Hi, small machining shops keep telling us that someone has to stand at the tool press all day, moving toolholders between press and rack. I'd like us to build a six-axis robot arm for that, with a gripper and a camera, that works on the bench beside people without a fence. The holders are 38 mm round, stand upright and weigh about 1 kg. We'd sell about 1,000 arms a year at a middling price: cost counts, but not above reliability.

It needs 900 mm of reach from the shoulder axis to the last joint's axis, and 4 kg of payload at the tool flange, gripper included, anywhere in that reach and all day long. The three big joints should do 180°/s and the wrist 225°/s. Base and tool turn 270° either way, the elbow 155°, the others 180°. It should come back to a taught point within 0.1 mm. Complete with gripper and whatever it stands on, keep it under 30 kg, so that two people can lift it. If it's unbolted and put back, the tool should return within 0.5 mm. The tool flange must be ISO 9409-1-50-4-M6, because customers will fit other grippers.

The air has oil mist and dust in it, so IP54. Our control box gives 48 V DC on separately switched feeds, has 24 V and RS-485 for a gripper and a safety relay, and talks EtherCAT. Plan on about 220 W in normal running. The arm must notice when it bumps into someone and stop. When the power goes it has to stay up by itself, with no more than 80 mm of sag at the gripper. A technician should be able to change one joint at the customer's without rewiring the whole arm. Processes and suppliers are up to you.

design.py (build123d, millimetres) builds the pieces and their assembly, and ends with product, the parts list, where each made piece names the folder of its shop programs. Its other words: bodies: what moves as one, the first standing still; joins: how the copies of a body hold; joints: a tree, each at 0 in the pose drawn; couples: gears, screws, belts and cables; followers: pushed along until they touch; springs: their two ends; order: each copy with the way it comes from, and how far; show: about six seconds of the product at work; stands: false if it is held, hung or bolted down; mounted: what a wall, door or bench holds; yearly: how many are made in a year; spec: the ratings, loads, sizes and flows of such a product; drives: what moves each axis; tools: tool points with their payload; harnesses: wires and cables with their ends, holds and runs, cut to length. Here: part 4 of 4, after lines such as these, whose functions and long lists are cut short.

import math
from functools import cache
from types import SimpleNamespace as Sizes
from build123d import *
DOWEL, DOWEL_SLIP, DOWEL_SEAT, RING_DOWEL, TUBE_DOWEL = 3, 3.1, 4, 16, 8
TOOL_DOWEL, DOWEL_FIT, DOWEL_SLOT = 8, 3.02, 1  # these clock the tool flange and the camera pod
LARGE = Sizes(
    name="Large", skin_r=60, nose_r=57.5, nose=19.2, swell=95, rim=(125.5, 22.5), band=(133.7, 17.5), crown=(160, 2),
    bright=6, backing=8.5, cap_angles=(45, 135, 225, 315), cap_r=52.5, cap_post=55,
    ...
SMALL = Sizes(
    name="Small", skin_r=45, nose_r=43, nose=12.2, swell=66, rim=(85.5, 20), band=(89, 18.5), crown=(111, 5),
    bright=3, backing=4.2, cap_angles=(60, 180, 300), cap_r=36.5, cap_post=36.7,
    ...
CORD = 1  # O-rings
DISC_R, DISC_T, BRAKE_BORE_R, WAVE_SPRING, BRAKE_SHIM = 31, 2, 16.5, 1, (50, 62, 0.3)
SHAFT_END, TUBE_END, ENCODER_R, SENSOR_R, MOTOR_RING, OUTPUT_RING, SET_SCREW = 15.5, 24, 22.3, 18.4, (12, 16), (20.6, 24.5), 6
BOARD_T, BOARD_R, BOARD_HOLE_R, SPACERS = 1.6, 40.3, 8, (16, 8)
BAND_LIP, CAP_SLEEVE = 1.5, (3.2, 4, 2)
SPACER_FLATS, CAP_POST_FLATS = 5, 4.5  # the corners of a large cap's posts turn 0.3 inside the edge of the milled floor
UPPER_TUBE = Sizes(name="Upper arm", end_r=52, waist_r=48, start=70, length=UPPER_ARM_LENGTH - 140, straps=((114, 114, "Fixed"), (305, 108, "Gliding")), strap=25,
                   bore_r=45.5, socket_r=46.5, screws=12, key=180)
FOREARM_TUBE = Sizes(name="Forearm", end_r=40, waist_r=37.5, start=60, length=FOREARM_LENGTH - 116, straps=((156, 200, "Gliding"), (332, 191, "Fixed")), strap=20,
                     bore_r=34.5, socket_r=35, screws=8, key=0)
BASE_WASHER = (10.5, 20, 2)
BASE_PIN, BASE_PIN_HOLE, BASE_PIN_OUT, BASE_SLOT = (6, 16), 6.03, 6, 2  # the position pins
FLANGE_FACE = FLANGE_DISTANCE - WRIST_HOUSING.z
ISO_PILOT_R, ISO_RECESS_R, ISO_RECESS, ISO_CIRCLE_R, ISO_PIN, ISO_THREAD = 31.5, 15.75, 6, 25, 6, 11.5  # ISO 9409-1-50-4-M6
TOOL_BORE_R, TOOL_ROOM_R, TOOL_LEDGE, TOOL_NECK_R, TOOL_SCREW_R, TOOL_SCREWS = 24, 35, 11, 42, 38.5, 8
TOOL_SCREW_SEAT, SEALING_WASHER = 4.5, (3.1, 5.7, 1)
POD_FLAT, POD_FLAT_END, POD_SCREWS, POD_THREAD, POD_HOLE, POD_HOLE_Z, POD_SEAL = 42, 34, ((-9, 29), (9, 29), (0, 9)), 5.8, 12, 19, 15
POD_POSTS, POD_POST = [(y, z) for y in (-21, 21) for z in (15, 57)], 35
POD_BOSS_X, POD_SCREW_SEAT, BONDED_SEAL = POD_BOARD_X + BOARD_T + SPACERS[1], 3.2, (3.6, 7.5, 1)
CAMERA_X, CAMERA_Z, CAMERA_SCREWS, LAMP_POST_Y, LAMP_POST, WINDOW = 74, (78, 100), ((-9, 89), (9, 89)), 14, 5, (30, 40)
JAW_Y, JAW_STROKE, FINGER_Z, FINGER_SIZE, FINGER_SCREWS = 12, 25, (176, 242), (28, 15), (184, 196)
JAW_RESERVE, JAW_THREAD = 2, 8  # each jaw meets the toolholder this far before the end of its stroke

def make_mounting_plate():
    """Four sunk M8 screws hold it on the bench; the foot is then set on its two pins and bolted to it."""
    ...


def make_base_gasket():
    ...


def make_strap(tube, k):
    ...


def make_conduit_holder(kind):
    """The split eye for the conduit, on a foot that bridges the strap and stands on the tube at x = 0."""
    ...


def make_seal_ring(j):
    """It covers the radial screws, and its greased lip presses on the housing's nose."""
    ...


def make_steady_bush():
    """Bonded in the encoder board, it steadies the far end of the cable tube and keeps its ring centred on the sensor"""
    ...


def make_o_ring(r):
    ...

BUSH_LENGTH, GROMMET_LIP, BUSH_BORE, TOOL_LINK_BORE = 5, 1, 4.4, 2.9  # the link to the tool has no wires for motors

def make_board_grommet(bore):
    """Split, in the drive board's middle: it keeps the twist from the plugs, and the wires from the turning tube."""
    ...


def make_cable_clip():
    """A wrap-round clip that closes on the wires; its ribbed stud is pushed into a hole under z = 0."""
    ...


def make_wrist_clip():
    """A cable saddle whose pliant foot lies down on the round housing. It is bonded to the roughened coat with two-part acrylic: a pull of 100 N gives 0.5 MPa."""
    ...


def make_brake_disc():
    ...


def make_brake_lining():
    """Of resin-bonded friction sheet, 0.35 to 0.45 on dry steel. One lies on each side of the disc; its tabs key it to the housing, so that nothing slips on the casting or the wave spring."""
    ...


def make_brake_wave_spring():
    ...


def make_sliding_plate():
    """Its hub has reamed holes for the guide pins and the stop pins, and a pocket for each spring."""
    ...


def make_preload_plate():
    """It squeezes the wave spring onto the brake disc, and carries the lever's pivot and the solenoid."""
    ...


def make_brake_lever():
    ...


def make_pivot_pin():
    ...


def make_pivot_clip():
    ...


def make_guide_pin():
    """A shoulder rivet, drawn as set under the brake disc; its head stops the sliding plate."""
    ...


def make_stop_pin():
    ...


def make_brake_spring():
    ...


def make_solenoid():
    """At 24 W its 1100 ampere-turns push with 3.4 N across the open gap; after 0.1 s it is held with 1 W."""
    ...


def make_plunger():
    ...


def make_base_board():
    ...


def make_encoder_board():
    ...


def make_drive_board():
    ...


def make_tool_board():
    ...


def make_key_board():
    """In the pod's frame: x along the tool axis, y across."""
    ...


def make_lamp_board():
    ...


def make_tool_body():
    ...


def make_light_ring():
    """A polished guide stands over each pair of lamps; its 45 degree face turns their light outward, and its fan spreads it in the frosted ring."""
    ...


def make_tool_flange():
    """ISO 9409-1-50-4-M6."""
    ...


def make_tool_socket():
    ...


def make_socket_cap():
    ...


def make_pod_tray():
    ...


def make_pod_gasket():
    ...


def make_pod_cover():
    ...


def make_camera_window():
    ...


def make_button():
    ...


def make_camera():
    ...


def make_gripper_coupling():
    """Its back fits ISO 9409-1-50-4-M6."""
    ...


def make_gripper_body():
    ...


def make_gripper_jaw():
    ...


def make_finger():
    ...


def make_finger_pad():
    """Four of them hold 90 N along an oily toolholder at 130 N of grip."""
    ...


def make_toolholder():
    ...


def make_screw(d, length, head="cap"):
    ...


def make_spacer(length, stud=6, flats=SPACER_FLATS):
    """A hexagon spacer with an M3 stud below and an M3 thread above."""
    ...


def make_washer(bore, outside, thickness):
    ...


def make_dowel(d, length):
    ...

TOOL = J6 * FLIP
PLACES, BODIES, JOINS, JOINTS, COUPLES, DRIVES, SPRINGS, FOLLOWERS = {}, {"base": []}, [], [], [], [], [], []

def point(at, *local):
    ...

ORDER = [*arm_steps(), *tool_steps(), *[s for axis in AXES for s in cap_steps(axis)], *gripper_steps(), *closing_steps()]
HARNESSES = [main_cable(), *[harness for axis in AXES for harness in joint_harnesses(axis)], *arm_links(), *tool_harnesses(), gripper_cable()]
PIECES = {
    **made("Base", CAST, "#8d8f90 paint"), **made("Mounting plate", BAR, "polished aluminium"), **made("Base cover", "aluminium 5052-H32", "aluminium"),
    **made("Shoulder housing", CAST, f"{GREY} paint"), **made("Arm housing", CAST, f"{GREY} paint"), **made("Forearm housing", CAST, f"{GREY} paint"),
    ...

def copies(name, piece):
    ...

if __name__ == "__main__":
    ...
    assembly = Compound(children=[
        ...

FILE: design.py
        *copies("Radial screw M3, thread lock", make_screw(SMALL.screw, SMALL.radial_screw, "sunk")),  # Radial screw M3, thread lock
        *copies("Tool seal band", make_seal_ring(SMALL)),  # Tool seal band
        *copies("Brake disc", make_brake_disc()),  # Brake disc
        *copies("Brake lining", make_brake_lining()),  # Brake lining
        *copies("Brake shim", make_washer(*BRAKE_SHIM)),  # Brake shim
        *copies("Steady bush", make_steady_bush()),  # Steady bush
        *copies("Board grommet", make_board_grommet(BUSH_BORE)),  # Board grommet
        *copies("Tool link grommet", make_board_grommet(TOOL_LINK_BORE)),  # Tool link grommet
        *copies("Sliding plate", make_sliding_plate()),  # Sliding plate
        *copies("Preload plate", make_preload_plate()),  # Preload plate
        *copies("Brake lever", make_brake_lever()),  # Brake lever
        *copies("Brake spring", make_brake_spring()),  # Brake spring
        *copies("Guide pin", make_guide_pin()),  # Guide pin
        *copies("Stop pin", make_stop_pin()),  # Stop pin
        *copies("Pivot pin", make_pivot_pin()),  # Pivot pin
        *copies("Pivot clip", make_pivot_clip()),  # Pivot clip
        *copies("Solenoid", make_solenoid()),  # Solenoid
        *copies("Base board", make_base_board()),  # Base board
        *copies("Encoder board", make_encoder_board()),  # Encoder board
        *copies("Drive board", make_drive_board()),  # Drive board
        *copies("Tool board", make_tool_board()),  # Tool board
        *copies("Key board", make_key_board()),  # Key board
        *copies("Lamp board", make_lamp_board()),  # Lamp board
        *copies("Tool body", make_tool_body()),  # Tool body
        *copies("Tool flange", make_tool_flange()),  # Tool flange
        *copies("Light ring", make_light_ring()),  # Light ring
        *copies("Tool socket", make_tool_socket()),  # Tool socket
        *copies("Socket cap", make_socket_cap()),  # Socket cap
        *copies("Pod tray", make_pod_tray()),  # Pod tray
        *copies("Pod cover", make_pod_cover()),  # Pod cover
        *copies("Camera window", make_camera_window()),  # Camera window
        *copies("Button", make_button()),  # Button
        *copies("Camera", make_camera()),  # Camera
        *copies("Gripper coupling", make_gripper_coupling()),  # Gripper coupling
        *copies("Gripper body", make_gripper_body()),  # Gripper body
        *copies("Gripper jaw", make_gripper_jaw()),  # Gripper jaw
        *copies("Toolholder", make_toolholder()),  # Toolholder
        *copies("Solenoid plunger", make_plunger()),  # Solenoid plunger
        *copies("Gripper finger", make_finger()),  # Gripper finger
        *copies("Finger pad", make_finger_pad()),  # Finger pad
        *copies("Spacer 16", make_spacer(SPACERS[0])),  # Spacer 16
        *copies("Spacer 8", make_spacer(SPACERS[1])),  # Spacer 8
        *copies("Spacer 55", make_spacer(LARGE.cap_post, flats=CAP_POST_FLATS)),  # Spacer 55
        *copies("Spacer 35", make_spacer(POD_POST, 4)),  # Spacer 35
        *copies("Spacer 5", make_spacer(LAMP_POST, 4)),  # Spacer 5
        *copies("Ring dowel", make_dowel(DOWEL, RING_DOWEL)),  # Ring dowel
        *copies("Tube dowel", make_dowel(DOWEL, TUBE_DOWEL)),  # Tube dowel
        *copies("Tool dowel", make_dowel(DOWEL, TOOL_DOWEL)),  # Tool dowel
        *copies("Position pin", make_dowel(*BASE_PIN)),  # Position pin
        *copies("Flange dowel", make_dowel(ISO_PIN, 16)),  # Flange dowel
        *copies("Base washer", make_washer(*BASE_WASHER)),  # Base washer
        *copies("Upper arm inner strap", make_strap(UPPER_TUBE, 0)),  # Upper arm inner strap
        *copies("Upper arm outer strap", make_strap(UPPER_TUBE, 1)),  # Upper arm outer strap
        *copies("Forearm inner strap", make_strap(FOREARM_TUBE, 0)),  # Forearm inner strap
        *copies("Forearm outer strap", make_strap(FOREARM_TUBE, 1)),  # Forearm outer strap
        *copies("Fixed holder", make_conduit_holder("Fixed")),  # Fixed holder
        *copies("Gliding holder", make_conduit_holder("Gliding")),  # Gliding holder
        *copies("Mounting plate", make_mounting_plate()),  # Mounting plate
        *copies("Light ring O-ring", make_o_ring(TOOL_NECK_R + CORD / 2)),  # Light ring O-ring
        *copies("Large brake wave spring", make_brake_wave_spring()),  # Large brake wave spring
        *copies("Small brake wave spring", make_brake_wave_spring()),  # Small brake wave spring
        *copies("Pod gasket", make_pod_gasket()),  # Pod gasket
        *copies("Base gasket", make_base_gasket()),  # Base gasket
        *copies("Pod O-ring", make_o_ring((POD_SEAL - CORD) / 2)),  # Pod O-ring
        *copies("Sealing washer", make_washer(*SEALING_WASHER)),  # Sealing washer
        *copies("Cable clip", make_cable_clip()),  # Cable clip
        *copies("Wrist clip", make_wrist_clip()),  # Wrist clip
        *copies("Bonded seal", make_washer(*BONDED_SEAL)),  # Bonded seal
        *copies("Solenoid screw", make_screw(2, 4, "pan")),  # Solenoid screw
        *copies("Encoder set screw, thread lock", make_screw(2, SET_SCREW, "set")),  # Encoder set screw, thread lock
        *copies("Cap sleeve", make_washer(*CAP_SLEEVE)),  # Cap sleeve
        *copies("Cap screw", make_screw(3, 8)),  # Cap screw
        *copies("Board screw", make_screw(3, 5)),  # Board screw
        *copies("Tool flange screw, thread lock", make_screw(3, 10)),  # Tool flange screw, thread lock
        *copies("Tray screw", make_screw(3, 14)),  # Tray screw
        *copies("Pod screw", make_screw(3, 8, "sunk")),  # Pod screw
        *copies("Cover screw", make_screw(3, 8, "button")),  # Cover screw
        *copies("Earth screw", make_screw(4, 8)),  # Earth screw
        *copies("Coupling screw", make_screw(6, 16)),  # Coupling screw
        *copies("Gripper screw", make_screw(4, 35)),  # Gripper screw
        *copies("Finger screw", make_screw(4, 12)),  # Finger screw
        *copies("Base bolt", make_screw(10, 25)),  # Base bolt
    ])

product = {
    "name": "TM5-900 collaborative robot arm with camera and gripper",
    "yearly": 1000,
    "pieces": PIECES,
    "bodies": BODIES,
    "joins": JOINS,
    "joints": JOINTS,
    "couples": COUPLES,
    "followers": FOLLOWERS,
    "springs": SPRINGS,
    "drives": DRIVES,
    "tools": [{"on": "Tool flange-1", "at": point(TOOL, 0, 0, FLANGE_FACE), "payload_kg": 4}],
    "harnesses": HARNESSES,
    "order": ORDER,
    "show": [
        {"light": True, "move": {"J2": -14, "J3": 4, "J4": -10}, "seconds": 1},
        {"move": {"J1": 50, "J2": -8, "J3": -16, "J4": -24, "J5": 30, "J6": -50}, "seconds": 1.6},
        {"move": {"J2": 14, "J3": -14, "J4": 0}, "seconds": 0.9},
        {"move": dict.fromkeys(("far jaw", "near jaw"), JAW_STROKE - JAW_RESERVE), "seconds": 0.5},
        {"move": {"far jaw": 0, "near jaw": 0}, "seconds": 0.5},
        {"move": {"J1": 0, "J2": -14, "J3": 4, "J4": -10, "J5": 0, "J6": 0}, "seconds": 1.6},
        {"move": {"J2": 0, "J3": 0, "J4": 0}, "seconds": 0.9}],
    "stands": False,
    "mounted": ["Mounting plate-1"],
    "spec": {"grams": 25900, "volts": 48, "watts": 220, "ip": 54},
}
